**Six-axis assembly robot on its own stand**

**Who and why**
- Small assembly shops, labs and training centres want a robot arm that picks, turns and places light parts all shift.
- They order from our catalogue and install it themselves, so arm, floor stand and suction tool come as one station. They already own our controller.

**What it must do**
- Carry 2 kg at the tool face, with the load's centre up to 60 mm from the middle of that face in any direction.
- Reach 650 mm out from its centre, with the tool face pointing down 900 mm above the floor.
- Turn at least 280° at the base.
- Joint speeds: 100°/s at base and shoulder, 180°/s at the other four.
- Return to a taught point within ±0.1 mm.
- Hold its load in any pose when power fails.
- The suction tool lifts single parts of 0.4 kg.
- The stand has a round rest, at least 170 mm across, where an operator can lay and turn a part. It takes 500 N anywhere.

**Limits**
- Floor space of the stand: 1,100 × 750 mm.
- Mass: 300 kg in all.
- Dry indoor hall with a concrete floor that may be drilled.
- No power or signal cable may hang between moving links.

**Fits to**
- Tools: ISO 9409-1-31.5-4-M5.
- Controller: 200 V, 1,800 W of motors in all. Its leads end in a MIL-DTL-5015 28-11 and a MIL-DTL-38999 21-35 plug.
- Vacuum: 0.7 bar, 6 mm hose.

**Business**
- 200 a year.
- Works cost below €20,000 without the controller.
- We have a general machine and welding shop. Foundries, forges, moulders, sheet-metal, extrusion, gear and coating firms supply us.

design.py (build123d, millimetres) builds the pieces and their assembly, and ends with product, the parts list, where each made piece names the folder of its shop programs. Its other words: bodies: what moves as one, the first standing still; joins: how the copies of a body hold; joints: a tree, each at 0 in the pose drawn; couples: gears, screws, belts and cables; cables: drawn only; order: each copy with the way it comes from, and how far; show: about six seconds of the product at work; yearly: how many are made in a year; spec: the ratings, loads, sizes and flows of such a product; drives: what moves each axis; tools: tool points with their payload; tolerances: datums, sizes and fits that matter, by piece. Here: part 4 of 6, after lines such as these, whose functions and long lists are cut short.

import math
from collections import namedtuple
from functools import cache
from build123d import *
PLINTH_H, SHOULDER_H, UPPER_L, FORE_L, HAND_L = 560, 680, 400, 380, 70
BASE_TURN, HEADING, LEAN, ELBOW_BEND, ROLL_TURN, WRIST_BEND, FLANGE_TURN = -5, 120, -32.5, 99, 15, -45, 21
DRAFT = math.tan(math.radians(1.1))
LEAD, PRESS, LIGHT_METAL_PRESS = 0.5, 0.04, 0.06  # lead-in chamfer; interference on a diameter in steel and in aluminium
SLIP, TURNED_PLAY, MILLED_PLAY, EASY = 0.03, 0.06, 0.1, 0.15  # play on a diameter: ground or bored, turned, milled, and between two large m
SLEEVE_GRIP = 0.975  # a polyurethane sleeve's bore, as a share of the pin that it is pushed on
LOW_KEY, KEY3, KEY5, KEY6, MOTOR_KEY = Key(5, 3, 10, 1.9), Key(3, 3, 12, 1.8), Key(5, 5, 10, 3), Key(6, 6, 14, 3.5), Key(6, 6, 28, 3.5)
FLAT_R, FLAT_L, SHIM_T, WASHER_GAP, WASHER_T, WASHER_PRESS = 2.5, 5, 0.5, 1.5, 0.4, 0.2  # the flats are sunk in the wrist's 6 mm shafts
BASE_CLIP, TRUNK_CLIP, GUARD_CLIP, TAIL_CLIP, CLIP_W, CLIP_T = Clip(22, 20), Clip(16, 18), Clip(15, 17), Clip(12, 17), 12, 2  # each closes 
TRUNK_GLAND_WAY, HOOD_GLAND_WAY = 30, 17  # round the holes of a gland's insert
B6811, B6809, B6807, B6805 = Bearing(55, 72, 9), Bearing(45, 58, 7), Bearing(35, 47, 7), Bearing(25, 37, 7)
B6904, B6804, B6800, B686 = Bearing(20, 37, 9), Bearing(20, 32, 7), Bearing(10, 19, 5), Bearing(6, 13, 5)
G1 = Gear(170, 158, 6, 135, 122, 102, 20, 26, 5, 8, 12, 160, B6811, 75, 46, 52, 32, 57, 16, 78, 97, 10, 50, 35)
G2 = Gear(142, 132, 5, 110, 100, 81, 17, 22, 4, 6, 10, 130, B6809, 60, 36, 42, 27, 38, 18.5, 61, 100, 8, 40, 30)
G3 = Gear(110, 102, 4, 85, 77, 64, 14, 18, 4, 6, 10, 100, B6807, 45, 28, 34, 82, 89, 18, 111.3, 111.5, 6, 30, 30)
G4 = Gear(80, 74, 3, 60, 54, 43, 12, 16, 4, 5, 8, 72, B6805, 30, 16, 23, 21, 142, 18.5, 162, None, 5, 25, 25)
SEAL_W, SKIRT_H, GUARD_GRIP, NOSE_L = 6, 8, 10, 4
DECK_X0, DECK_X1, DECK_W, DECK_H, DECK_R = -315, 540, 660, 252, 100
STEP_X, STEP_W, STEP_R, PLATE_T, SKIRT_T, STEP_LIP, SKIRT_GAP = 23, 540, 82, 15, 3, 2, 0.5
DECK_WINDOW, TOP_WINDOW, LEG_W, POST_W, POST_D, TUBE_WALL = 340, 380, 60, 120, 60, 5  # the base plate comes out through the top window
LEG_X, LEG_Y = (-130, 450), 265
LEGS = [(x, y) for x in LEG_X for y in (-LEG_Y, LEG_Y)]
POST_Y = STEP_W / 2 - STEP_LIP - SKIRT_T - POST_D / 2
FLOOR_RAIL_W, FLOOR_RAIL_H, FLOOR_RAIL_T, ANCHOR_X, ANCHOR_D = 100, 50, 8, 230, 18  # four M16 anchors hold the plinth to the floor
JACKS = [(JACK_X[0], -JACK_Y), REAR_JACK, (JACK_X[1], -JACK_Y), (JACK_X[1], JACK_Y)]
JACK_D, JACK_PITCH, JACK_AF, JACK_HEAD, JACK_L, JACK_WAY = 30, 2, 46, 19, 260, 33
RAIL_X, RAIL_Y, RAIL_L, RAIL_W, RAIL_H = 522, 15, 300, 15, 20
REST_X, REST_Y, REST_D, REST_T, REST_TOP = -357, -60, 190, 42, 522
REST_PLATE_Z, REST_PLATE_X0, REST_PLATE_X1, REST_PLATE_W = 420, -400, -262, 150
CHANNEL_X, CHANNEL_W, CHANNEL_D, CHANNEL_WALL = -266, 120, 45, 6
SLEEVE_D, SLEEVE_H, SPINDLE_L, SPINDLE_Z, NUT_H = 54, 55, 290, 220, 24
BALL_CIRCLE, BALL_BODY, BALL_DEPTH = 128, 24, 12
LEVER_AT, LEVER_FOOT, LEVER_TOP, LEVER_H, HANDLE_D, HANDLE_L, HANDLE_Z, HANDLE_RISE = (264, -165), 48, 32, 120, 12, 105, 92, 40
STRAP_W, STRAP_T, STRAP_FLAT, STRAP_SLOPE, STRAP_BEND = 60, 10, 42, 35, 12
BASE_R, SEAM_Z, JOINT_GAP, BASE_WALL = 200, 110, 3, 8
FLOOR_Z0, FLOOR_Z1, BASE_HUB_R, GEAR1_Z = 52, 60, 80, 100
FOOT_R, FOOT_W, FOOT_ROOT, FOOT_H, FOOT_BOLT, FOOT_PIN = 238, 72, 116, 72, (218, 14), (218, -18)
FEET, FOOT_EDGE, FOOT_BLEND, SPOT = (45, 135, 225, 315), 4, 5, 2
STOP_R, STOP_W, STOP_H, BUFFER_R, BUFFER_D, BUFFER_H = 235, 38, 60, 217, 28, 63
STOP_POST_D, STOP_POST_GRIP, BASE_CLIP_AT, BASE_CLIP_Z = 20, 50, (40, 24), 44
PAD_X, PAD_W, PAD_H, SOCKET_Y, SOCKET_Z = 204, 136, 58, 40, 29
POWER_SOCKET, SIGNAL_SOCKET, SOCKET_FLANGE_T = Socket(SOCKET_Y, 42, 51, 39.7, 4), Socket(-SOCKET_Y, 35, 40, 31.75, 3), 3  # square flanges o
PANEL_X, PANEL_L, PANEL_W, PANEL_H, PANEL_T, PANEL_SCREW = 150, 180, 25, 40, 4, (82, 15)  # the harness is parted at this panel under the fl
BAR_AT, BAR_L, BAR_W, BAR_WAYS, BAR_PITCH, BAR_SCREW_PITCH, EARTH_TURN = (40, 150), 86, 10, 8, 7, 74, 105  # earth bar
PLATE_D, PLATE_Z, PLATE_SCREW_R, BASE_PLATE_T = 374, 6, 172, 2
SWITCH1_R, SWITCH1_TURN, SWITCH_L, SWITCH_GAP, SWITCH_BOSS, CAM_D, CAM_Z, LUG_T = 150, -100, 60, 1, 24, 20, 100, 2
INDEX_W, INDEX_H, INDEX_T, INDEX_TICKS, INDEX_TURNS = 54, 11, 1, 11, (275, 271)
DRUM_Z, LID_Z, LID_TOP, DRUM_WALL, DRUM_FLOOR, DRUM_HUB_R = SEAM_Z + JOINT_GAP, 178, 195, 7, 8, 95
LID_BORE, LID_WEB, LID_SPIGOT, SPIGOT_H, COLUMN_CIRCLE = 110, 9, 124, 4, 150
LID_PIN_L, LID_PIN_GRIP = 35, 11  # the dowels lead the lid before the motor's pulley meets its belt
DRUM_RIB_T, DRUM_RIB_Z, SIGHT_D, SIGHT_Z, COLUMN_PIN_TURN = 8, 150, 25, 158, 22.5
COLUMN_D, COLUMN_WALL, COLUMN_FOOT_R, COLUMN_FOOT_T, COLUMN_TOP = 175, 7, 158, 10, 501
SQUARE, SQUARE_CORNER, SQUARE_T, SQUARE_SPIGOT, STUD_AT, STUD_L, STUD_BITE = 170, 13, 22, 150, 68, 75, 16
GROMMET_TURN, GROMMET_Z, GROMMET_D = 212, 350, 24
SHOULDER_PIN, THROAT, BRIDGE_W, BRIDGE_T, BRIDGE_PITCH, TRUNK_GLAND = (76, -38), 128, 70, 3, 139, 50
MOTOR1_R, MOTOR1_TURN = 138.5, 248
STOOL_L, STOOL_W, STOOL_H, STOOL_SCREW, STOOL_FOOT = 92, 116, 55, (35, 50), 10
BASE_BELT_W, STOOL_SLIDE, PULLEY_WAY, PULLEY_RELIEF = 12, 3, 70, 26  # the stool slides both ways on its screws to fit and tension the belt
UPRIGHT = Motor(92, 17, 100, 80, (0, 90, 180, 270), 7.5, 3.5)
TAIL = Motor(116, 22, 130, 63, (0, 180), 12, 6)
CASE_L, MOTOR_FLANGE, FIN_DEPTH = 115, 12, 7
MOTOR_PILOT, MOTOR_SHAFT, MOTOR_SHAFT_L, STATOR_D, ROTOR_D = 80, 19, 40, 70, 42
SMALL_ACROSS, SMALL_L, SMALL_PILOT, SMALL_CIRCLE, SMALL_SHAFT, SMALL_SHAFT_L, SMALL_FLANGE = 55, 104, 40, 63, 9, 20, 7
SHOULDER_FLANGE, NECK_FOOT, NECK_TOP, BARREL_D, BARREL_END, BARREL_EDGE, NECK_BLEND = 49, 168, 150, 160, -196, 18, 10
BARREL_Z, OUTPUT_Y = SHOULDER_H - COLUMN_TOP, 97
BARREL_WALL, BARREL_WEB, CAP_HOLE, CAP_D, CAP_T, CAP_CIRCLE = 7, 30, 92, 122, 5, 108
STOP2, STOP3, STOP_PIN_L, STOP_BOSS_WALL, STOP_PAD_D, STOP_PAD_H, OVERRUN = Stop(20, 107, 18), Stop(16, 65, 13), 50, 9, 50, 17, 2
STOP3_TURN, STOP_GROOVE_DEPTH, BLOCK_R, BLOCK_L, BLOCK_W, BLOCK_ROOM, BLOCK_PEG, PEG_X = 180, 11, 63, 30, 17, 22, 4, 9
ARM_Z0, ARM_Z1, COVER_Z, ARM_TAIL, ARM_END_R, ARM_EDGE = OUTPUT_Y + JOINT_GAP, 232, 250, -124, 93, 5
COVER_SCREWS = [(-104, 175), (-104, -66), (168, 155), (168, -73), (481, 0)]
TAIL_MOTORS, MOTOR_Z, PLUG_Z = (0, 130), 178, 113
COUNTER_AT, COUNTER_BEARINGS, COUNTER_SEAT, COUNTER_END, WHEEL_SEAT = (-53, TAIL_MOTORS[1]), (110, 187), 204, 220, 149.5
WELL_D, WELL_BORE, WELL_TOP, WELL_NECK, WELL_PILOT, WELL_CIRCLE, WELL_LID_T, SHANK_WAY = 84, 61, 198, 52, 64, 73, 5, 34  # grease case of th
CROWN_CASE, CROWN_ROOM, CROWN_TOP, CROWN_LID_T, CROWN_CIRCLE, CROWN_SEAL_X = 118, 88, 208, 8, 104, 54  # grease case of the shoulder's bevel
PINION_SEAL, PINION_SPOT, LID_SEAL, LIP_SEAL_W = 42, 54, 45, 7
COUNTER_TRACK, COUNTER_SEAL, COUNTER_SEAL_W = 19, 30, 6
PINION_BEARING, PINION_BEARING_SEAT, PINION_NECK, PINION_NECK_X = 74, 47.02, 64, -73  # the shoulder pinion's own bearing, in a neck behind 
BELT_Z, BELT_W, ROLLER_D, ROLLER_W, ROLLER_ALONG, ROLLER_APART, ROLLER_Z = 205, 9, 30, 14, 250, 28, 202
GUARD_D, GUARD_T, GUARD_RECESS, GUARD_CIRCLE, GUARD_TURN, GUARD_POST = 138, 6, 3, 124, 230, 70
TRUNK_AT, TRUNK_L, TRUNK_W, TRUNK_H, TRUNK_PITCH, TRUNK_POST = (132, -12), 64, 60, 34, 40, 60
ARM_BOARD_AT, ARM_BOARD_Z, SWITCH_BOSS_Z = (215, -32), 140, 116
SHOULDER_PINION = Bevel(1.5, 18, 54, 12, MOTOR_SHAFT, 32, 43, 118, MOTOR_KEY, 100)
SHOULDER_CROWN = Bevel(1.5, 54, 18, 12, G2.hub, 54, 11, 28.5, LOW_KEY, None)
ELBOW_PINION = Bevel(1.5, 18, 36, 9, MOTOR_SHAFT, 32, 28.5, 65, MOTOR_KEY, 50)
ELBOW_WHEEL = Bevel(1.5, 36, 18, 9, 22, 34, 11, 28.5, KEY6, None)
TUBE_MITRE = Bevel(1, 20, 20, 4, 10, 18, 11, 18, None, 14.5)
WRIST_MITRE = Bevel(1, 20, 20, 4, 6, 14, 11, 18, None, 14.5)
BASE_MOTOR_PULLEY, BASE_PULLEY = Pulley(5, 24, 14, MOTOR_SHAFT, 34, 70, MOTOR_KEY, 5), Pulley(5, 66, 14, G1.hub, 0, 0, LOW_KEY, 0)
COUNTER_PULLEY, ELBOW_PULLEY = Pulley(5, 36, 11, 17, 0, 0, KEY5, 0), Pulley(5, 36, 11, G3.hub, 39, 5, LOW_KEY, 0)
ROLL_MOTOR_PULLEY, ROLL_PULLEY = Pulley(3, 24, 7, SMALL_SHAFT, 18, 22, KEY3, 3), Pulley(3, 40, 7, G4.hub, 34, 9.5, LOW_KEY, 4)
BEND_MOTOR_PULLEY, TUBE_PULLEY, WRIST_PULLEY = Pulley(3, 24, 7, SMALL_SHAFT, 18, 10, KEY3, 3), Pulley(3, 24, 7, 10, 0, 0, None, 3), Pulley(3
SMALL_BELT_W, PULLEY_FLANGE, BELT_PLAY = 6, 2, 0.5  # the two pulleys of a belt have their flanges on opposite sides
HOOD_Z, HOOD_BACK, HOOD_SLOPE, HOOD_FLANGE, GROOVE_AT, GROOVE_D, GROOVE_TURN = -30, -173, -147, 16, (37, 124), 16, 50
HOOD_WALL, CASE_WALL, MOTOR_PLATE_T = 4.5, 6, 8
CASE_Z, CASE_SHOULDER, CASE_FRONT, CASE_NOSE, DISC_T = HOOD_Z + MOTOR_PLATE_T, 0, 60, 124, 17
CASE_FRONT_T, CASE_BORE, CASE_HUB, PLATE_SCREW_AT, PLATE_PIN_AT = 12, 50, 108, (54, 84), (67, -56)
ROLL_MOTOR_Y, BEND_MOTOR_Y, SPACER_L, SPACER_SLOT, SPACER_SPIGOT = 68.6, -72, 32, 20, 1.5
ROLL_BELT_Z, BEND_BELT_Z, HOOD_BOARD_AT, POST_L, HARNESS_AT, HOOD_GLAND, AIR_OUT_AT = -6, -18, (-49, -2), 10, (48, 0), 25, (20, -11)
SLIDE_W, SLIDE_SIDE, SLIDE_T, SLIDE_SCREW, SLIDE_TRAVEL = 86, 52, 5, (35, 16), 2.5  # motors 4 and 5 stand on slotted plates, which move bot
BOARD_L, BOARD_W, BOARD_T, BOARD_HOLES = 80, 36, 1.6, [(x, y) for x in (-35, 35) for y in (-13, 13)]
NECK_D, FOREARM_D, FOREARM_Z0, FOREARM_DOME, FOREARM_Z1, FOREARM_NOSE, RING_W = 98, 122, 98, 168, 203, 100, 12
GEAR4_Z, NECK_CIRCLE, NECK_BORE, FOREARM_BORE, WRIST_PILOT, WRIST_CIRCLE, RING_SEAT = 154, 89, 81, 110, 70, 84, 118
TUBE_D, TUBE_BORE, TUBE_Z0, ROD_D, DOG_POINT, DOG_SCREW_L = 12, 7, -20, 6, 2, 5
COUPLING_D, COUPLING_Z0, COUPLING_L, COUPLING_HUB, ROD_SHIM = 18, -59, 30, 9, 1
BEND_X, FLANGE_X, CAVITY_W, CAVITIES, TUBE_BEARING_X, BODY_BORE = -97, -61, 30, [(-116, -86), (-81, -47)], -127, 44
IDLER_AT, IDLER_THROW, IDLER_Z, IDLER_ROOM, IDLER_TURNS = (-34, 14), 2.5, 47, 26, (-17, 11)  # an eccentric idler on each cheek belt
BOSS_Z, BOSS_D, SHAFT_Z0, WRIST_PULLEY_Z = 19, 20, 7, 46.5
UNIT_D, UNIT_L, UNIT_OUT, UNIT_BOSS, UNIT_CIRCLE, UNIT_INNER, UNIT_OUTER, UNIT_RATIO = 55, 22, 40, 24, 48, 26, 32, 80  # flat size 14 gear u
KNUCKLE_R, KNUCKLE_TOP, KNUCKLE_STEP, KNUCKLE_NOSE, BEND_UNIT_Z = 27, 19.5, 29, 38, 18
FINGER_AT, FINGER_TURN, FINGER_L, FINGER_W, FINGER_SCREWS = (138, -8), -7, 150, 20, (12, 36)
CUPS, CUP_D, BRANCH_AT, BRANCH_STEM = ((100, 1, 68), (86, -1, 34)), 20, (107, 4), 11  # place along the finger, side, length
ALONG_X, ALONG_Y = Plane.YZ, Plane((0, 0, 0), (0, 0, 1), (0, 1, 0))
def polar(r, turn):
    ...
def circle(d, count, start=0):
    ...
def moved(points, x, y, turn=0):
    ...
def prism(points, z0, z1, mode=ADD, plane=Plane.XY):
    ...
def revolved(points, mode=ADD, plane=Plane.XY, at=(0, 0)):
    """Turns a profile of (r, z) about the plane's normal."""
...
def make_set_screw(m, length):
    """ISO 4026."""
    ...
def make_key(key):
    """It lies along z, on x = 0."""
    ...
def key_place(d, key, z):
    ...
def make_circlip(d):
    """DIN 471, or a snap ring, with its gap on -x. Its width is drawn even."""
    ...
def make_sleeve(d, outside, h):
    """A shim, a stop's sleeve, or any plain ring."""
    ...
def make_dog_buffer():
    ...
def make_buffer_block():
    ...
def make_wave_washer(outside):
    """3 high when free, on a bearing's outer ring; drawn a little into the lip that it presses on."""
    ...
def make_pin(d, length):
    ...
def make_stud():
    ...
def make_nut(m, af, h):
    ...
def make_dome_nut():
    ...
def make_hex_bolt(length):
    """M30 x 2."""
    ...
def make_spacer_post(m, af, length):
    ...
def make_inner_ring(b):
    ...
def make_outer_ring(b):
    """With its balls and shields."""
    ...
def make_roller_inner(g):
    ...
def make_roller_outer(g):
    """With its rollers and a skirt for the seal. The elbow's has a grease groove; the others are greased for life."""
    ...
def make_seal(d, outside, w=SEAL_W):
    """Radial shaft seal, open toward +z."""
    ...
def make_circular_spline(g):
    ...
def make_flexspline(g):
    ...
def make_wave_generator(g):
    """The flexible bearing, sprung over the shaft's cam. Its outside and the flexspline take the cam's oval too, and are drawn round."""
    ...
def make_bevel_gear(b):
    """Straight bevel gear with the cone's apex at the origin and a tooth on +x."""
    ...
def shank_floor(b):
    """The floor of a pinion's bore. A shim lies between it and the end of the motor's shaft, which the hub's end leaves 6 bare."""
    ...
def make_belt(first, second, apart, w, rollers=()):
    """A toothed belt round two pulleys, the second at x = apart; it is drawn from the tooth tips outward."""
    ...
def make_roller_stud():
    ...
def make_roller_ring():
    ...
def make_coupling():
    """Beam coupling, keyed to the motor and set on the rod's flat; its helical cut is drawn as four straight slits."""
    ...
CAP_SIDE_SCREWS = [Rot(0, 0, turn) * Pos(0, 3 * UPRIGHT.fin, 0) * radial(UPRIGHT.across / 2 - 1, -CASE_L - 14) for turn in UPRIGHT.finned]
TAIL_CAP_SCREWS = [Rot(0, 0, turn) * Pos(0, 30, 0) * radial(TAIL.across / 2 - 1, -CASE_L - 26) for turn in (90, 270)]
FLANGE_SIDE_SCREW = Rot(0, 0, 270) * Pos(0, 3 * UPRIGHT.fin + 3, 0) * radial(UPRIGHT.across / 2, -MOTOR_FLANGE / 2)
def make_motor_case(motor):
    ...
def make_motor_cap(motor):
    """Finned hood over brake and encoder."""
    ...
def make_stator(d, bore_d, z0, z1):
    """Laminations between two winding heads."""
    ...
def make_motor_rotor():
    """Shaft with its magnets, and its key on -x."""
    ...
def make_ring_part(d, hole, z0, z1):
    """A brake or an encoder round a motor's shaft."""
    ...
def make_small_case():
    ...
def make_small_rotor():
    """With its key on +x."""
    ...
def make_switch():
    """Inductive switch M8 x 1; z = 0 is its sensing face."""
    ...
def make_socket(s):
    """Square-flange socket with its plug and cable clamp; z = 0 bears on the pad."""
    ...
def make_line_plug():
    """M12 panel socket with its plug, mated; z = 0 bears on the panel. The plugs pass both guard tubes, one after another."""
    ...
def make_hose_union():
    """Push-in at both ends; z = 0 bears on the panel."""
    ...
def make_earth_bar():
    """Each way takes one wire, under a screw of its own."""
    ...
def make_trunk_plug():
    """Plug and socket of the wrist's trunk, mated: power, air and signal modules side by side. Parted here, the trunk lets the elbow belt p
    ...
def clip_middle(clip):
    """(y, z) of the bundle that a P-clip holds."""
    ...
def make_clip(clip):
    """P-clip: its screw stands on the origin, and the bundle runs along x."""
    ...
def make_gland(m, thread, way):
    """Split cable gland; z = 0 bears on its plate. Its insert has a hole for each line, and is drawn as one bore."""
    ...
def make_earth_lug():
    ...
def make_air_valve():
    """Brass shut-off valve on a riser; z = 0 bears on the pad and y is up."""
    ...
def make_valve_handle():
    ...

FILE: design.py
def make_grommet(hole, wall, way):
    """Drawn on a flat wall that runs from z = 0 down."""
    with BuildPart() as grommet:
        turned(-wall - 2.5, [(hole + 3, -wall), (hole, 0), (hole + 5, 2.5)], [(way, 2.5)] * bool(way))
    return grommet.part


def make_air_fitting():
    """Screw-in union M10 x 1, with a push-in collet at each end."""
    with BuildPart() as fitting:
        turned(-6, [(10, 0), (14, 6), (12, 16)], [(6.2, 16)])
    return fitting.part


def make_branch():
    """Push-in bulkhead branch: one way in through its M10 x 1 stem, and two out. Its passages aren't drawn."""
    with BuildPart() as branch:
        turned(-BRANCH_STEM, [(10, 0), (15, 3), (10, 32)], [(6.2, 2), (0, 32)], lead=0.3)
        prism([(2, -4), (24, -4), (40, -9), (40, 9), (24, 4), (2, 4)], 22, 31)
    return branch.part


@cache
def make_cup_stem(length):
    with BuildPart() as stem:
        turned(-8, [(6, 0), (11, length - 24), (7, length - 18), (14, length - 12), (6.6, length - 8)])
    return stem.part


@cache
def make_cup():
    with BuildPart() as cup:
        revolved([(3, 0), (6, 0), (6, 4), (CUP_D / 2, 7), (CUP_D / 2 - 2, 9), (CUP_D / 2, 13), (CUP_D / 2 - 1.5, 13), (3, 6)])
    return cup.part


@cache
def make_ball_unit():
    with BuildPart() as unit:
        revolved([(0, -BALL_DEPTH), ((BALL_BODY + PRESS) / 2, -BALL_DEPTH), ((BALL_BODY + PRESS) / 2, 0), (22, 0), (22, 2), (13, 3), (9, 8), (7, 8), (7, 14, 6.5), (0, 14)])
    return unit.part


# ======== Where the links and their parts stand
FLIP = Rot(180, 0, 0)
WORLD = Location()
BASE = Pos(0, 0, PLINTH_H) * Rot(0, 0, BASE_TURN)
TURRET = Pos(0, 0, PLINTH_H) * Rot(0, 0, HEADING)
SHOULDER = TURRET * Pos(0, 0, COLUMN_TOP)
AXIS2 = SHOULDER * BARREL.location
ARM = AXIS2 * Rot(0, 0, LEAN)
FORE = ARM * Pos(UPPER_L, 0, 0) * Rot(0, 0, ELBOW_BEND) * Plane((0, 0, 0), (0, 0, 1), (1, 0, 0)).location
ROLL = FORE * Rot(0, 0, ROLL_TURN)
WRIST = ROLL * Pos(0, 0, FORE_L) * ALONG_Y.location
KNUCKLE = WRIST * Rot(0, 0, WRIST_BEND)
FLANGE = KNUCKLE * Plane((HAND_L, 0, 0), (0, 0, -1), (1, 0, 0)).location * Rot(0, 0, FLANGE_TURN)
FINGER = FLANGE * Pos(*FINGER_AT) * Rot(0, 0, FINGER_TURN)

# Each gear's input side, output side and input shaft
IN1, OUT1 = TURRET * Pos(0, 0, GEAR1_Z), BASE * Pos(0, 0, GEAR1_Z)
IN2, OUT2 = ARM * Pos(0, 0, GEAR2_Z), AXIS2 * Pos(0, 0, GEAR2_Z)
IN3, OUT3 = ARM * Pos(UPPER_L, 0, GEAR3_Z), FORE * ALONG_X.location * Pos(0, 0, GEAR3_Z)
IN4, OUT4 = FORE * Pos(0, 0, GEAR4_Z) * FLIP, ROLL * Pos(0, 0, GEAR4_Z) * FLIP
DRIVE1 = TURRET * Rot(0, 0, MOTOR1_TURN)
SHAFT1, SHAFT2, SHAFT3, SHAFT4 = DRIVE1 * Pos(0, 0, GEAR1_Z), IN2, IN3 * Rot(0, 0, 180), IN4
INPUT_SHAFTS = [(SHAFT1, G1), (SHAFT2, G2), (SHAFT3, G3), (SHAFT4, G4)]


def mate(apex, bevel, x_dir=(0, 0, 1), z_dir=(-1, 0, 0), half=1):
    """A bevel gear's place; half turns a gap, not a tooth, toward x_dir."""
    return apex * Plane((0, 0, 0), x_dir, z_dir).location * Rot(0, 0, half * 180 / bevel.teeth)


def grub(hub, shaft_r, z, length):
    """A set screw whose tip bears on the shaft."""
    return hub * radial(shaft_r + length, z)


def clipped(frame, circle_d, turn, z, clip, way=1):
    """A P-clip under a screw of a lid: the clip's place, and that of its bundle, with the origin on the lid's axis and x out through the clip."""
    aside = math.degrees(math.asin(2 * clip.reach / circle_d))
    return frame * Rot(0, 0, turn) * Pos(circle_d / 2, 0, z) * Rot(0, 0, -way * aside + 180 * (way < 0)), frame * Rot(0, 0, turn - way * aside) * Pos(0, 0, z + clip_middle(clip)[1])


STOOL = DRIVE1 * Pos(MOTOR1_R, 0, LID_TOP)
MOTOR1 = DRIVE1 * Pos(MOTOR1_R, 0, MOTOR1_Z) * Rot(0, 180, 0)
PULLEY1B = SHAFT1 * Pos(0, 0, G1.seat + PULLEY_FLANGE)
PULLEY1A = PULLEY1B * Pos(MOTOR1_R, 0, BASE_PULLEY.w) * FLIP
MOTOR2, MOTOR3 = (ARM * Pos(ARM_TAIL, y, MOTOR_Z) * ALONG_X.location * Rot(0, 0, turn) for y, turn in zip(TAIL_MOTORS, (0, 180)))
CROWN, COUNTER = ARM * Pos(0, 0, MOTOR_Z) * FLIP, ARM * Pos(*COUNTER_AT)
COUNTER_WHEEL = COUNTER * Pos(0, 0, MOTOR_Z) * FLIP
PINION2, PINION3 = mate(CROWN, SHOULDER_PINION), mate(COUNTER_WHEEL, ELBOW_PINION)
PINIONS = [(PINION2, SHOULDER_PINION), (PINION3, ELBOW_PINION)]
ROTOR2, ROTOR3 = PINION2 * Pos(0, 0, -ARM_TAIL) * FLIP, PINION3 * Pos(0, 0, COUNTER_AT[0] - ARM_TAIL) * FLIP
PULLEY3A, PULLEY3B = COUNTER * Pos(0, 0, COUNTER_SEAT + COUNTER_PULLEY.w) * FLIP, SHAFT3 * Pos(0, 0, COUNTER_SEAT - GEAR3_Z)
ELBOW_APART, GUARD = math.dist(COUNTER_AT, (UPPER_L, 0)), ARM * Pos(UPPER_L, 0, GUARD_Z)
CLIP_A, RUN_A = clipped(ARM, CROWN_CIRCLE, -45, CROWN_LID_TOP, TRUNK_CLIP, -1)
CLIP_B, RUN_B = clipped(ARM, CROWN_CIRCLE, 135, CROWN_LID_TOP, TAIL_CLIP)
CLIP_C = GUARD * Pos(*GUARD_HOLES[0], GUARD_T)
FLOOR_CLIP, BRIDGE = BASE * Pos(*BASE_CLIP_AT, BASE_CLIP_Z) * Rot(0, 180, 0), TURRET * Pos(0, 0, COLUMN_TOP + SPIGOT_H)
MOTOR4, MOTOR5 = (FORE * Pos(*at, HOOD_Z - SLIDE_T) for at in BELT_MOTORS)
MOTOR6, INNER_SHAFTS = FORE * Pos(0, 0, HOOD_Z - SPACER_L), ROLL * Rot(0, 0, 90)
PULLEY4A, PULLEY4B = FORE * Pos(0, ROLL_MOTOR_Y, ROLL_BELT_Z - BELT_PLAY), FORE * Pos(0, 0, ROLL_BELT_Z + SMALL_BELT_W + BELT_PLAY) * FLIP
PULLEY5A, PULLEY5B = FORE * Pos(0, BEND_MOTOR_Y, BEND_BELT_Z - BELT_PLAY), INNER_SHAFTS * Pos(0, 0, TUBE_PULLEY_Z) * FLIP
COUPLING, ROTOR6 = ROLL * Pos(0, 0, COUPLING_Z0) * Rot(0, 0, 180), MOTOR6 * Rot(0, 0, ROLL_TURN)
UNDER, AXLE = WRIST * FLIP, KNUCKLE * FLIP
CROSS5, CROSS6 = WRIST * Pos(BEND_X, 0, 0), UNDER * Pos(FLANGE_X, 0, 0)
TUBE_GEAR, ROD_GEAR = mate(CROSS5, TUBE_MITRE, half=0), mate(CROSS6, WRIST_MITRE, half=0)
HALF_TOOTH = Rot(0, 0, 180 / WRIST_MITRE.teeth)
NOSE_GEAR = mate(AXLE, WRIST_MITRE, z_dir=(1, 0, 0), half=0)
CROSS_SHAFTS = [p * HALF_TOOTH for p in (CROSS5, CROSS6, AXLE)]
MITRES = [ROD_GEAR, *CROSS_SHAFTS, NOSE_GEAR]
FLANGE_IN, FLANGE_OUT = Pos(0, 0, WRIST_PULLEY_Z), Pos(0, 0, WRIST_PULLEY_Z + SMALL_BELT_W + BELT_PLAY) * FLIP
WRIST_PULLEYS = [p * Rot(0, 0, turn) for p, turn in zip((CROSS_SHAFTS[0] * FLANGE_IN, WRIST * FLANGE_OUT, CROSS_SHAFTS[1] * FLANGE_IN, CROSS_SHAFTS[2] * FLANGE_OUT), (90, -90, 90, -90))]
IDLERS = [side * Pos(*IDLER_AT) * Rot(0, 0, turn) * Pos(IDLER_THROW, 0, 0) for side, turn in zip((WRIST, UNDER), IDLER_TURNS)]
CHEEK_IDLERS = [moved([(*polar(IDLER_THROW, turn), B6800.outside)], IDLER_AT[0] - x, IDLER_AT[1]) for x, turn in zip((BEND_X, FLANGE_X), IDLER_TURNS)]
ELBOW_ROLLERS = [(ROLLER_ALONG, way * ROLLER_APART, ROLLER_D) for way in (-1, 1)]
BALL_686 = [shaft * Pos(0, 0, z) for shaft in (CROSS5, CROSS6, AXLE) for z in (BOSS_Z, CHEEK_TOP - B686.w)] + [FORE * Pos(0, 0, CASE_Z - B686.w)]
BALL_6800 = [FORE * Pos(0, 0, z) for z in (GEAR4_Z - G4.top, FORE_L + TUBE_BEARING_X)] + [p * Pos(0, 0, IDLER_Z) for p in IDLERS]
UNIT5 = WRIST * Pos(0, 0, BEND_UNIT_Z)
UNIT6 = KNUCKLE * Plane((KNUCKLE_NOSE + UNIT_L, 0, 0), (0, 1, 0), (-1, 0, 0)).location
ARM_BOARD, HOOD_BOARD = ARM * Pos(*ARM_BOARD_AT, ARM_BOARD_Z), FORE * Pos(*HOOD_BOARD_AT, HOOD_Z - POST_L) * Rot(0, 0, 90) * FLIP
SWITCHES = [BASE * Pos(*SWITCH1_AT, CAM_Z - SWITCH_GAP) * FLIP, *(ARM * p for p in spots([SWITCH2_AT, SWITCH3_AT], OUTPUT_Y + SWITCH_GAP))]
POWER_INLET, SIGNAL_INLET = (BASE * spots([(s.y, SOCKET_Z)], PAD_X, plane=ALONG_X)[0] for s in (POWER_SOCKET, SIGNAL_SOCKET))
PANEL, EARTH_BAR = BASE * Pos(PANEL_X, 0, FLOOR_Z0) * Rot(0, 0, -90) * FLIP, BASE * Pos(*BAR_AT, FLOOR_Z0) * FLIP
EARTH = BASE * Pos(*EARTH_AT, FLOOR_Z0) * Rot(0, 0, -90) * FLIP
VALVE = BASE * spots([(0, SOCKET_Z)], PAD_X, plane=ALONG_X)[0]
GROMMET = TURRET * radial(COLUMN_D / 2, GROMMET_Z, GROMMET_TURN)
PLATE_GLAND, TRUNK = FORE * Pos(*HARNESS_AT, HOOD_Z) * FLIP, ARM * Pos(*TRUNK_AT, TRUNK_Z)
INDEX_PLATES = [
    Pos(0, 0, PLINTH_H + z) * Rot(0, 0, turn) * Pos(r, 0, 0) * Rot(0, lean * math.degrees(DRAFT), 0) * Rot(over, 0, 0)
    for turn, z, r, lean, over in ((INDEX_TURNS[0], SEAM_Z - 8, BASE_R - (SEAM_Z - 8) * DRAFT, -1, 180), (INDEX_TURNS[1], DRUM_Z + 8, BASE_R - (LID_Z - DRUM_Z - 8) * DRAFT + 0.03, 1, 0))
]
STEP = Pos(STEP_X, 0, 0)
HALVES = [STEP, STEP * Rot(0, 0, 180)]
REST, LEVER = Pos(REST_X, REST_Y, 0), Pos(*LEVER_AT, PLINTH_H) * Rot(0, 0, -15)
STRAP = BASE * Rot(0, 0, FEET[-1]) * Pos(*FOOT_BOLT, FOOT_H)
STEMS = [FINGER * seat for seat in CUP_SEATS]
BRANCH = FLANGE * Pos(*BRANCH_AT) * FLIP * Rot(0, 0, 38)

# Set screws: the hub, the shaft's radius under the tip, and the height in the hub. Keys carry the torque; these only keep a hub in its place along the shaft
BACK = Rot(0, 0, 180)
BASE_GRUBS = [(PULLEY1A * BACK, MOTOR_SHAFT / 2, pulley_screw_z(BASE_MOTOR_PULLEY))]
ARM_GRUBS = [(place, MOTOR_SHAFT / 2, b.screw) for place, b in PINIONS]
HOOD_GRUBS = [(PULLEY4B * BACK, (G4.hub - SLIP) / 2, pulley_screw_z(ROLL_PULLEY)), (COUPLING, SMALL_SHAFT / 2, COUPLING_HUB / 2)]
PULLEY_GRUBS = [(place * BACK, SMALL_SHAFT / 2, pulley_screw_z(p)) for place, p in ((PULLEY4A, ROLL_MOTOR_PULLEY), (PULLEY5A, BEND_MOTOR_PULLEY))]
# Dog-point screws in the tube's holes, and set screws on the sunk flats of the wrist's other shafts
DOG_GRUBS = [(place * side, TUBE_BORE / 2, z) for place, z in ((TUBE_GEAR, TUBE_MITRE.screw), (PULLEY5B, pulley_screw_z(TUBE_PULLEY))) for side in (WORLD, BACK)]
FLAT_GRUBS = [(p, FLAT_R, WRIST_MITRE.screw) for p in MITRES] + [(p, FLAT_R, pulley_screw_z(WRIST_PULLEY)) for p in WRIST_PULLEYS] + [(COUPLING * Rot(0, 0, 90), FLAT_R, COUPLING_L - COUPLING_HUB / 2)]


if __name__ == "__main__":
    leg = make_leg()
    floor_rail = make_floor_rail()
    deck_beam = make_deck_beam()
    post = make_post()
    upper_skirt = make_upper_skirt()
    index_plate = make_index_plate()
    roller_arm = make_roller_arm()
    brake_board = make_brake_board()
    cheek_cover = make_cheek_cover()
    cross_shaft = make_cross_shaft()
    idler_post = make_idler_post()
    motor_slide = make_motor_slide()
    wrist_pulley = make_pulley(WRIST_PULLEY)
    assembly = Compound(children=[
        # Plinth
        WORLD * make_deck(),  # Deck-1
        *[Pos(*p, FLOOR_RAIL_T) * leg for p in LEGS],  # Leg
        *[Pos(FLOOR_RAIL_X, 0, 0) * p * Pos(0, -DECK_INNER, 0) * floor_rail for p in (WORLD, BACK)],  # Floor rail
        *[Pos(LEG_X[0] - LEG_W / 2, p * (LEG_Y - LEG_W), DECK_Z - LEG_W / 2) * ALONG_X.location * deck_beam for p in (-1, 1)],  # Deck beam
        *[p * Pos(0, -POST_Y, DECK_H) * post for p in HALVES],  # Post
        WORLD * make_top_plate(),  # Top plate-1
        WORLD * make_lower_skirt(),  # Lower skirt-1
        WORLD * make_end_plate(),  # End plate-1
        *[p * upper_skirt for p in HALVES],  # Upper skirt
        *[p * make_button_screw() for p in deck_screws(SKIRT_T)],  # Deck screw
        *[p * make_button_screw() for p in low_screws(SKIRT_T)],  # Low screw
        *[p * make_button_screw() for p in [half * s for half in HALVES for s in skirt_screws()]],  # Skirt screw
        Pos(RAIL_X, RAIL_Y, DECK_H) * make_edge_rail(),  # Edge rail-1
        *[Pos(*p, JACK_L + 2) * make_hex_bolt(JACK_L) for p in JACKS],  # Jack bolt
        *[Pos(*p, DECK_Z - NUT_H) * make_nut(JACK_D, JACK_AF, NUT_H) for p in JACKS],  # Jack nut
        Pos(CHANNEL_X, REST_Y, DECK_H) * Rot(0, 0, 90) * make_rest_post(),  # Rest post-1

        REST * Pos(0, 0, REST_PLATE_Z) * make_rest_plate(),  # Rest plate-1
        REST * Pos(0, 0, REST_PLATE_Z - SLEEVE_H) * make_rest_sleeve(),  # Rest sleeve-1
        REST * Pos(0, 0, SPINDLE_Z) * FLIP * make_hex_bolt(SPINDLE_L),  # Rest spindle-1
        *[REST * Pos(0, 0, p - NUT_H) * make_nut(JACK_D, JACK_AF, NUT_H) for p in (REST_PLATE_Z - SLEEVE_H, REST_TOP - REST_T)],  # Rest nut
        REST * Pos(0, 0, REST_TOP) * make_rest_disc(),  # Rest disc-1
        *[REST * p * make_ball_unit() for p in spots(BALLS, REST_TOP)],  # Ball unit
        LEVER * make_lever_post(),  # Lever post-1
        LEVER * HANDLE * make_lever_handle(),  # Lever handle-1
        LEVER * Pos(0, 0, -PLATE_T) * FLIP * make_screw(12, 30),  # Lever screw-1
        STRAP * make_strap(),  # Strap-1
        STRAP * Pos(0, 0, STRAP_T) * make_screw(12, 100),  # Strap bolt-1
        *[BASE * p * make_screw(12, 90) for p in spots(FOOT_BOLTS[:-1], FOOT_H - SPOT)],  # Foot bolt
        *[BASE * p * make_pin(8, 90) for p in spots(FOOT_PINS, -PLATE_T)],  # Foot pin
        # Base
        BASE * make_base(),  # Base-1
        BASE * Pos(0, 0, PLATE_Z - BASE_PLATE_T) * make_base_plate(),  # Base plate-1
        *[BASE * p * make_screw(4, 10) for p in spots(PLATE_SCREWS, PLATE_Z - BASE_PLATE_T, True)],  # Base plate screw
        POWER_INLET * make_socket(POWER_SOCKET),  # Power socket-1
        *[POWER_INLET * p * make_screw(4, 10) for p in spots(socket_screws(POWER_SOCKET), SOCKET_FLANGE_T)],  # Power socket screw
        SIGNAL_INLET * make_socket(SIGNAL_SOCKET),  # Signal socket-1
        *[SIGNAL_INLET * p * make_screw(3, 10) for p in spots(socket_screws(SIGNAL_SOCKET), SOCKET_FLANGE_T)],  # Socket screw
        PANEL * make_plug_panel(),  # Plug panel-1
        *[PANEL * p * make_screw(5, 12) for p in spots(PANEL_HOLES, PANEL_T)],  # Panel screw
        *[PANEL * p * make_line_plug() for p in MOTOR_LINES],  # Motor line plug
        *[PANEL * p * make_line_plug() for p in SIGNAL_LINES],  # Signal line plug
        PANEL * HOSE_LINE[0] * make_hose_union(),  # Hose union-1
        EARTH_BAR * make_earth_bar(),  # Earth bar-1
        *[EARTH_BAR * p * make_screw(5, 20) for p in spots(BAR_HOLES, BAR_W)],  # Earth bar screw
        VALVE * make_air_valve(),  # Air valve-1
        VALVE * make_valve_handle(),  # Air valve handle-1
        BASE * Pos(-BUFFER_R, 0, STOP_H - SPOT) * make_stop_post(),  # Stop post-1
        BASE * Pos(-BUFFER_R, 0, STOP_H) * make_sleeve(SLEEVE_GRIP * STOP_POST_D, BUFFER_D, BUFFER_H),  # Stop buffer-1
        FLOOR_CLIP * make_clip(BASE_CLIP),  # Base clip-1
        FLOOR_CLIP * Pos(0, 0, CLIP_T) * make_screw(5, 12),  # Base clip screw-1
        EARTH * make_earth_lug(),  # Earth lug-1
        EARTH * Pos(0, 0, LUG_T) * make_screw(6, 10),  # Earth screw-1
        *[p * index_plate for p in INDEX_PLATES],  # Index plate
        # Gear of axis 1
        OUT1 * make_circular_spline(G1),  # Base circular spline-1
        IN1 * make_flexspline(G1),  # Base flexspline-1
        SHAFT1 * make_wave_generator(G1),  # Base wave generator-1
        OUT1 * make_roller_inner(G1),  # Base inner race-1
        IN1 * make_roller_outer(G1),  # Base outer race-1
        IN1 * Pos(0, 0, -SKIRT_H) * make_seal(G1.spline, G1.seal),  # Base seal-1
        SHAFT1 * make_input_shaft(G1),  # Base input shaft-1
        SHAFT1 * Pos(0, 0, G1.snap_z) * make_circlip(G1.bearing.d),  # Base snap ring-1
        *[p * make_key(LOW_KEY) for p in [shaft * key_place(g.hub, LOW_KEY, g.key_z) for shaft, g in INPUT_SHAFTS]],  # Input key
        IN1 * make_input_cover(G1),  # Base input cover-1
        IN1 * Pos(0, 0, G1.rear + B6811.w) * make_wave_washer(B6811.outside),  # Base wave washer-1
        SHAFT1 * Pos(0, 0, G1.seat + G1.grip) * make_circlip(G1.hub),  # Base circlip-1
        OUT1 * make_guard_tube(G1),  # Base guard tube-1
        *[OUT1 * p * make_inner_ring(B6811) for p in spots([(0, 0)], G1.nose) + spots([(0, 0)], G1.rear)],  # Bearing 6811 inner
        *[OUT1 * p * make_outer_ring(B6811) for p in spots([(0, 0)], G1.nose) + spots([(0, 0)], G1.rear)],  # Bearing 6811 outer
        *[OUT1 * p * make_screw(6, 50) for p in spots(spline_screws(G1), G1.sunk)],  # Base spline screw
        *[IN1 * p * make_screw(6, 35) for p in spots(brim_screws(G1), G1.heads)],  # Base brim screw
        # Drum, column and drive of axis 1
        TURRET * make_drum(),  # Drum-1
        TURRET * make_lid(),  # Lid-1
        TURRET * make_column(),  # Column-1
        *[TURRET * p * make_screw(6, 70) for p in spots(LID_SCREWS, DRUM_Z + 4, True)],  # Lid screw
        *[TURRET * p * make_pin(8, LID_PIN_L) for p in spots(LID_PINS, LID_Z + LID_PIN_GRIP - LID_PIN_L)],  # Lid pin
        *[TURRET * p * make_dog_buffer() for p in DOG_BUFFERS],  # Dog buffer
        *[TURRET * p * make_screw(8, 25) for p in spots(COLUMN_SCREWS, LID_Z + 8, True)],  # Column screw
        GROMMET * make_grommet(GROMMET_D, COLUMN_WALL + 1.5, 11.5),  # Grommet-1
        TURRET * Pos(*COLUMN_PIN, LID_TOP - 12) * make_pin(8, 24),  # Column pin-1
        *[TURRET * p * make_screw(5, 8) for p in spots(TAG_SCREWS, LID_TOP)],  # Tag screw
        TURRET * SIGHT * make_grommet(SIGHT_D, DRUM_WALL + 0.5, 0),  # Sight plug-1
        BRIDGE * make_cable_bridge(),  # Cable bridge-1
        *[BRIDGE * p * make_screw(4, 12) for p in spots(BRIDGE_SCREWS, BRIDGE_T)],  # Bridge screw
        BRIDGE * Pos(0, 0, BRIDGE_T) * make_gland(TRUNK_GLAND, 12, TRUNK_GLAND_WAY),  # Trunk gland-1
        BRIDGE * FLIP * make_nut(TRUNK_GLAND, 60, 6),  # Gland nut-1
        PULLEY1B * make_pulley(BASE_PULLEY),  # Base pulley-1
        PULLEY1A * make_pulley(BASE_MOTOR_PULLEY),  # Base motor pulley-1
        grub(*BASE_GRUBS[0], 6) * make_set_screw(5, 6),  # Base set screw-1
        PULLEY1B * Pos(0, 0, 1) * make_belt(BASE_PULLEY, BASE_MOTOR_PULLEY, MOTOR1_R, BASE_BELT_W),  # Base belt-1
        STOOL * make_motor_stool(),  # Motor stool-1
        *[STOOL * p * make_screw(6, 25) for p in spots(STOOL_SCREWS, STOOL_FOOT)],  # Stool screw
        MOTOR1 * make_motor_case(UPRIGHT),  # Upright motor case-1
        MOTOR1 * make_motor_cap(UPRIGHT),  # Upright motor cap-1
        *[MOTOR1 * p * make_button_screw() for p in CAP_SIDE_SCREWS],  # Motor cap screw
        MOTOR1 * FLANGE_SIDE_SCREW * make_button_screw(),  # Motor flange screw-1
        MOTOR1 * make_stator(STATOR_D, ROTOR_D + 1, 14 - CASE_L, -16),  # Upright motor stator-1
        MOTOR1 * make_ring_part(STATOR_D - 4, 20, -CASE_L - 28, -CASE_L),  # Upright motor brake-1
        MOTOR1 * make_ring_part(52, 20, -CASE_L - 54, -CASE_L - 28),  # Upright motor encoder-1
        MOTOR1 * make_motor_rotor(),  # Upright motor rotor-1
        *[MOTOR1 * p * make_screw(6, 20) for p in spots(circle(UPRIGHT.circle, 4, 45), -MOTOR_FLANGE, True)],  # Upright motor screw
        # Shoulder
        SHOULDER * make_shoulder(),  # Shoulder-1
        *[SHOULDER * p * make_stud() for p in spots(STUDS, STUD_L - STUD_BITE)],  # Shoulder stud
        *[SHOULDER * p * make_dome_nut() for p in spots(STUDS, SHOULDER_FLANGE)],  # Dome nut
        SHOULDER * Pos(*SHOULDER_PIN, -12) * make_pin(8, 24),  # Shoulder pin-1
        AXIS2 * Pos(0, 0, SECTOR_Z) * make_stop_sector(),  # Stop sector-1
        *[AXIS2 * p * make_flat_screw(6, 25) for p in spots(SECTOR_SCREWS, OUTPUT_Y)],  # Sector screw
        *[AXIS2 * p * make_pin(8, 24) for p in spots(SECTOR_PINS, SECTOR_Z - 10)],  # Sector pin
        AXIS2 * Pos(0, 0, BARREL_END) * FLIP * make_shoulder_cap(),  # Shoulder cap-1
        *[AXIS2 * p * make_flat_screw(4, 12) for p in spots(CAP_SCREWS, BARREL_END - CAP_T, True)],  # Shoulder cap screw
        # Gear of axis 2
        OUT2 * make_circular_spline(G2),  # Shoulder circular spline-1
        IN2 * make_flexspline(G2),  # Shoulder flexspline-1
        SHAFT2 * make_wave_generator(G2),  # Shoulder wave generator-1
        OUT2 * make_roller_inner(G2),  # Shoulder inner race-1
        IN2 * make_roller_outer(G2),  # Shoulder outer race-1
        IN2 * Pos(0, 0, -SKIRT_H) * make_seal(G2.spline, G2.seal),  # Shoulder seal-1
        SHAFT2 * make_input_shaft(G2),  # Shoulder input shaft-1
        SHAFT2 * Pos(0, 0, G2.snap_z) * make_circlip(G2.bearing.d),  # Shoulder snap ring-1
        IN2 * make_input_cover(G2),  # Shoulder input cover-1
        IN2 * Pos(0, 0, G2.rear + B6809.w) * make_wave_washer(B6809.outside),  # Shoulder wave washer-1
        SHAFT2 * Pos(0, 0, G2.seat + G2.grip) * make_circlip(G2.hub),  # Shoulder circlip-1
        OUT2 * make_guard_tube(G2),  # Shoulder guard tube-1
        *[OUT2 * p * make_inner_ring(B6809) for p in spots([(0, 0)], G2.nose) + spots([(0, 0)], G2.rear)],  # Bearing 6809 inner
        *[OUT2 * p * make_outer_ring(B6809) for p in spots([(0, 0)], G2.nose) + spots([(0, 0)], G2.rear)],  # Bearing 6809 outer
        *[OUT2 * p * make_screw(5, 40) for p in spots(spline_screws(G2), G2.sunk)],  # Shoulder spline screw
        *[IN2 * p * make_screw(5, 30) for p in spots(brim_screws(G2), G2.heads)],  # Shoulder brim screw
        # Upper arm and the drives of axes 2 and 3
        ARM * make_upper_arm(),  # Upper arm-1
        ARM * make_arm_cover(),  # Arm cover-1
        *[ARM * p * make_screw(5, 20) for p in spots(COVER_SCREWS, COVER_Z - 7)],  # Arm cover screw
        ARM * PLUG * make_screw(8, 8),  # Grease plug-1
        ARM * Pos(*STOP_PINS[0], ARM_Z0 - STOP2.out) * make_pin(STOP2.d, STOP_PIN_L),  # Stop pin-1
        ARM * Pos(*STOP_PINS[1], ARM_Z0 - STOP3.out) * make_pin(STOP3.d, STOP_PIN_L),  # Elbow stop pin-1
        ARM * Pos(*STOP_PINS[0], ARM_Z0 - STOP_PAD_H - 0.3) * make_sleeve(SLEEVE_GRIP * STOP2.d, STOP_PAD_D, STOP_PAD_H),  # Stop pad-1
        *[p * make_motor_case(TAIL) for p in (MOTOR2, MOTOR3)],  # Tail motor case
        *[p * make_motor_cap(TAIL) for p in (MOTOR2, MOTOR3)],  # Tail motor cap
        *[motor * p * make_button_screw() for motor in (MOTOR2, MOTOR3) for p in TAIL_CAP_SCREWS],  # Tail cap screw
        *[p * make_stator(STATOR_D, ROTOR_D + 1, 14 - CASE_L, -16) for p in (MOTOR2, MOTOR3)],  # Tail motor stator
        *[p * make_ring_part(STATOR_D - 4, 20, -CASE_L - 28, -CASE_L) for p in (MOTOR2, MOTOR3)],  # Tail motor brake
        *[p * make_ring_part(52, 20, -CASE_L - 54, -CASE_L - 28) for p in (MOTOR2, MOTOR3)],  # Tail motor encoder
        *[p * make_motor_rotor() for p in (ROTOR2, ROTOR3)],  # Tail motor rotor
        *[ARM * p * make_screw(6, 20) for p in spots(TAIL_SCREWS, MOTOR_FLANGE, plane=TAIL_FACE)],  # Tail motor screw
        PINION2 * make_bevel_gear(SHOULDER_PINION),  # Shoulder pinion-1
        CROWN * make_bevel_gear(SHOULDER_CROWN),  # Shoulder crown-1
        *[SHAFT2 * Pos(0, 0, p) * make_sleeve(G2.hub, G2.hub + 10, SHIM_T) for p in (G2.seat, G2.seat + G2.grip - SHIM_T)],  # Crown shim
        IN2 * PINION_SEAT * FLIP * make_seal(SHOULDER_PINION.hub, PINION_SEAL, LIP_SEAL_W),  # Pinion seal-1
        ARM * make_crown_lid(),  # Crown lid-1
        ARM * Pos(0, 0, LID_SEAL_Z + LIP_SEAL_W) * FLIP * make_seal(G2.guard, LID_SEAL, LIP_SEAL_W),  # Crown lid seal-1
        *[p * make_screw(5, 20) for p in [ARM * s for s in spots(CROWN_SCREWS[::2], CROWN_LID_TOP)] + [clip * Pos(0, 0, CLIP_T) for clip in (CLIP_A, CLIP_B)]],  # Crown lid screw
        CLIP_A * make_clip(TRUNK_CLIP),  # Trunk clip-1
        CLIP_C * make_clip(GUARD_CLIP),  # Guard clip-1
        CLIP_B * make_clip(TAIL_CLIP),  # Tail clip-1
        PINION3 * make_bevel_gear(ELBOW_PINION),  # Elbow pinion-1
        COUNTER_WHEEL * make_bevel_gear(ELBOW_WHEEL),  # Elbow wheel-1
        COUNTER * Pos(0, 0, COUNTER_BEARINGS[0] - SHIM_T) * make_sleeve(B6904.outside - 7, B6904.outside, SHIM_T),  # Wheel shim-1
        *[p * make_sleeve(12, 18, SHIM_T) for p in [place * Pos(0, 0, shank_floor(b)) for place, b in PINIONS]],  # Pinion shim
        *[grub(*p, 6) * make_set_screw(5, 6) for p in ARM_GRUBS],  # Arm set screw
        COUNTER * make_countershaft(),  # Countershaft-1
        COUNTER * Pos(0, 0, COUNTER_BEARINGS[0]) * make_inner_ring(B6904),  # Bearing 6904 inner-1
        COUNTER * Pos(0, 0, COUNTER_BEARINGS[0]) * make_outer_ring(B6904),  # Bearing 6904 outer-1
        COUNTER * Pos(0, 0, COUNTER_BEARINGS[1]) * make_inner_ring(B6804),  # Bearing 6804 inner-1
        COUNTER * Pos(0, 0, COUNTER_BEARINGS[1]) * make_outer_ring(B6804),  # Bearing 6804 outer-1
        COUNTER * key_place(ELBOW_WHEEL.bore, KEY6, sum(COUNTER_HUBS[0][2:]) / 2) * make_key(KEY6),  # Wheel key-1
        COUNTER * key_place(COUNTER_PULLEY.bore, KEY5, sum(COUNTER_HUBS[1][2:]) / 2) * make_key(KEY5),  # Counter key-1
        COUNTER * Pos(0, 0, COUNTER_HUBS[0][3]) * make_circlip(ELBOW_WHEEL.bore),  # Wheel circlip-1
        COUNTER * Pos(0, 0, COUNTER_HUBS[1][3]) * make_circlip(COUNTER_PULLEY.bore),  # Counter circlip-1
        COUNTER * Pos(0, 0, COUNTER_BEARINGS[1] + B6804.w) * make_wave_washer(B6804.outside),  # Counter wave washer-1
        COUNTER * make_well_lid(),  # Well lid-1
        COUNTER * Pos(0, 0, WELL_TOP + WELL_LID_T) * FLIP * make_seal(COUNTER_TRACK, COUNTER_SEAL, COUNTER_SEAL_W),  # Well lid seal-1
        *[COUNTER * p * make_flat_screw(4, 12) for p in spots(WELL_SCREWS, WELL_TOP + WELL_LID_T)],  # Well lid screw
        GUARD * make_pulley_guard(),  # Pulley guard-1
        *[ARM * p * make_spacer_post(5, 8, GUARD_POST) for p in spots(GUARD_SCREWS, POST_Z)],  # Guard post
        CLIP_C * Pos(0, 0, CLIP_T) * make_screw(5, 16),  # Guard screw-1
        *[GUARD * p * make_flat_screw(5, 16) for p in spots(GUARD_HOLES[1:], GUARD_T)],  # Guard flat screw
        PULLEY3A * make_pulley(COUNTER_PULLEY),  # Counter pulley-1
        PULLEY3B * make_pulley(ELBOW_PULLEY),  # Elbow pulley-1
        COUNTER * Pos(0, 0, BELT_Z) * Rot(0, 0, BELT_TURN) * make_belt(COUNTER_PULLEY, ELBOW_PULLEY, ELBOW_APART, BELT_W, ELBOW_ROLLERS),  # Elbow belt-1
        *[ARM * p * Rot(0, 0, BELT_TURN) * roller_arm for p in spots(SWING_PIVOTS, SWING_Z)],  # Roller arm
        *[ARM * p * make_screw(8, 25) for p in spots(SWING_PIVOTS, ROLLER_Z)],  # Roller arm screw
        *[ARM * p * make_nut(12, 18, 6) for p in spots(ROLLERS, SWING_Z, True)],  # Roller nut
        *[ARM * p * make_roller_stud() for p in spots(ROLLERS, ROLLER_Z)],  # Roller stud
        *[ARM * p * make_roller_ring() for p in spots(ROLLERS, ROLLER_Z)],  # Roller ring
        # Boards and reference switches
        *[p * brake_board for p in (ARM_BOARD, HOOD_BOARD)],  # Brake board
        *[p * make_screw(3, 8) for p in [board * s for board in (ARM_BOARD, HOOD_BOARD) for s in spots(BOARD_HOLES, BOARD_T)]],  # Board screw
        *[FORE * p * make_spacer_post(3, 5.5, POST_L) for p in spots(HOOD_BOARD_SCREWS, HOOD_Z, True)],  # Board post
        *[ARM * p * make_spacer_post(5, 8, TRUNK_POST) for p in spots(TRUNK_SCREWS, ARM_BOARD_Z)],  # Trunk post

        TRUNK * make_trunk_plug(),  # Trunk plug-1
        *[ARM * p * make_screw(5, 45) for p in spots(TRUNK_SCREWS, TRUNK_Z + TRUNK_H)],  # Trunk screw
        *[p * make_switch() for p in SWITCHES],  # Reference switch
        *[p * make_nut(8, 13, 4) for p in [BASE * Pos(*SWITCH1_AT, FLOOR_Z0) * FLIP, *(ARM * s for s in spots([SWITCH2_AT, SWITCH3_AT], SWITCH_BOSS_Z))]],  # Switch nut
        # Gear of axis 3
        OUT3 * make_circular_spline(G3),  # Elbow circular spline-1
        IN3 * make_flexspline(G3),  # Elbow flexspline-1
        SHAFT3 * make_wave_generator(G3),  # Elbow wave generator-1
        OUT3 * make_roller_inner(G3),  # Elbow inner race-1
        IN3 * make_roller_outer(G3),  # Elbow outer race-1
        IN3 * Pos(0, 0, -SKIRT_H) * make_seal(G3.spline, G3.seal),  # Elbow seal-1
        SHAFT3 * make_input_shaft(G3),  # Elbow input shaft-1
        SHAFT3 * Pos(0, 0, G3.snap_z) * make_circlip(G3.bearing.d),  # Elbow snap ring-1
        IN3 * make_input_cover(G3),  # Elbow input cover-1
        IN3 * Pos(0, 0, G3.rear + B6807.w) * make_wave_washer(B6807.outside),  # Elbow wave washer-1
        SHAFT3 * Pos(0, 0, G3.seat + G3.grip) * make_circlip(G3.hub),  # Elbow circlip-1
        OUT3 * make_guard_tube(G3),  # Elbow guard tube-1
        *[OUT3 * p * make_inner_ring(B6807) for p in spots([(0, 0)], G3.nose) + spots([(0, 0)], G3.rear)],  # Bearing 6807 inner
        *[OUT3 * p * make_outer_ring(B6807) for p in spots([(0, 0)], G3.nose) + spots([(0, 0)], G3.rear)],  # Bearing 6807 outer
        PINION2 * Pos(0, 0, PINION_BEARING) * make_inner_ring(B6807),  # Bearing 6807 inner-3
        PINION2 * Pos(0, 0, PINION_BEARING) * make_outer_ring(B6807),  # Bearing 6807 outer-3
        *[OUT3 * p * make_screw(4, 30) for p in spots(spline_screws(G3), G3.sunk)],  # Elbow spline screw
        *[IN3 * p * make_screw(4, 30) for p in spots(brim_screws(G3), G3.heads)],  # Elbow brim screw
        # Elbow housing, hood and wrist motors
        FORE * make_elbow_housing(),  # Elbow housing-1
        *[FORE * p * make_buffer_block() for p in BLOCKS],  # Elbow buffer
        *[FORE * p * Pos(0, 0, -7) * make_pin(BLOCK_PEG, 16) for p in PEGS],  # Buffer peg
        FORE * make_motor_plate(),  # Motor plate-1
        *[FORE * p * make_screw(5, 12) for p in spots(MOTOR_PLATE_SCREWS, HOOD_Z + 5, True)],  # Motor plate screw
        *[FORE * p * make_pin(5, 16) for p in spots(MOTOR_PLATE_PINS, CASE_Z - 6)],  # Motor plate pin
        PLATE_GLAND * make_gland(HOOD_GLAND, MOTOR_PLATE_T, HOOD_GLAND_WAY),  # Hood gland-1
        FORE * make_hood(),  # Hood-1
        *[FORE * p * make_screw(5, 25) for p in spots(HOOD_SCREWS, HOOD_Z - HOOD_FLANGE, True)],  # Hood screw
        FORE * AIR_OUT * make_air_fitting(),  # Air outlet-1
        *[p * make_small_case() for p in (MOTOR4, MOTOR5, MOTOR6)],  # Wrist motor case
        *[p * make_stator(46, 25, -56, -10) for p in (MOTOR4, MOTOR5, MOTOR6)],  # Wrist motor stator
        *[p * make_ring_part(44, 10, -84, -64) for p in (MOTOR4, MOTOR5, MOTOR6)],  # Wrist motor brake
        *[p * make_ring_part(38, 10, -100, -84) for p in (MOTOR4, MOTOR5, MOTOR6)],  # Wrist motor encoder
        *[p * make_small_rotor() for p in (MOTOR4, MOTOR5, ROTOR6)],  # Wrist motor rotor
        *[p * make_screw(4, 12) for p in [motor * s for motor in (MOTOR4, MOTOR5) for s in spots(SMALL_SCREWS, -SMALL_FLANGE, True)]],  # Wrist motor screw
        *[p * motor_slide for p in (MOTOR4, MOTOR5)],  # Motor slide
        *[FORE * p * make_screw(5, 12) for p in spots(SLIDE_THREADS, HOOD_Z - SLIDE_T, True)],  # Slide screw
        MOTOR6 * Rot(0, 0, 180) * make_motor_spacer(),  # Motor spacer-1
        *[MOTOR6 * p * make_screw(4, 45) for p in spots(SMALL_SCREWS, -SMALL_FLANGE, True)],  # Spacer screw
        PULLEY4A * make_pulley(ROLL_MOTOR_PULLEY),  # Roll motor pulley-1
        PULLEY4B * make_pulley(ROLL_PULLEY),  # Roll pulley-1
        PULLEY5A * make_pulley(BEND_MOTOR_PULLEY),  # Bend motor pulley-1
        PULLEY5B * make_pulley(TUBE_PULLEY),  # Tube pulley-1
        FORE * Pos(0, ROLL_MOTOR_Y, ROLL_BELT_Z) * Rot(0, 0, -90) * make_belt(ROLL_MOTOR_PULLEY, ROLL_PULLEY, ROLL_MOTOR_Y, SMALL_BELT_W),  # Roll belt-1
        FORE * Pos(0, BEND_MOTOR_Y, BEND_BELT_Z) * Rot(0, 0, 90) * make_belt(BEND_MOTOR_PULLEY, TUBE_PULLEY, -BEND_MOTOR_Y, SMALL_BELT_W),  # Bend belt-1
        COUPLING * make_coupling(),  # Coupling-1
        *[grub(*p, 4) * make_set_screw(4, 4) for p in HOOD_GRUBS],  # Hood set screw
        # Gear of axis 4
        OUT4 * make_circular_spline(G4),  # Roll circular spline-1
        IN4 * make_flexspline(G4),  # Roll flexspline-1
        SHAFT4 * make_wave_generator(G4),  # Roll wave generator-1
        OUT4 * make_roller_inner(G4),  # Roll inner race-1
        IN4 * make_roller_outer(G4),  # Roll outer race-1
        IN4 * Pos(0, 0, -SKIRT_H) * make_seal(G4.spline, G4.seal),  # Roll seal-1
        SHAFT4 * make_input_shaft(G4),  # Roll input shaft-1
        SHAFT4 * Pos(0, 0, G4.snap_z) * make_circlip(G4.bearing.d),  # Roll snap ring-1
        IN4 * make_input_cover(G4),  # Roll input cover-1
        IN4 * Pos(0, 0, G4.rear + B6805.w) * make_wave_washer(B6805.outside),  # Roll wave washer-1
        *[OUT4 * p * make_inner_ring(B6805) for p in spots([(0, 0)], G4.nose) + spots([(0, 0)], G4.rear)],  # Bearing 6805 inner
        *[OUT4 * p * make_outer_ring(B6805) for p in spots([(0, 0)], G4.nose) + spots([(0, 0)], G4.rear)],  # Bearing 6805 outer
        *[OUT4 * p * make_screw(3, 25) for p in spots(spline_screws(G4), G4.sunk)],  # Roll spline screw
        *[IN4 * p * make_screw(3, 25) for p in spots(brim_screws(G4), G4.heads)],  # Roll brim screw
        # Forearm
        FORE * make_neck(),  # Neck-1
        *[FORE * p * make_screw(4, 16) for p in spots(NECK_SCREWS, CASE_FRONT - CASE_FRONT_T, True)],  # Neck screw
        FORE * Pos(*NECK_PIN, NECK_Z0 - 6) * make_pin(4, 12),  # Neck pin-1
        ROLL * make_forearm(),  # Forearm-1
        ROLL * Pos(0, 0, FOREARM_Z0) * make_index_ring(),  # Index ring-1
        INNER_SHAFTS * make_tube_shaft(),  # Tube shaft-1
        *[p * make_inner_ring(B6800) for p in BALL_6800],  # Bearing 6800 inner
        *[p * make_outer_ring(B6800) for p in BALL_6800],  # Bearing 6800 outer
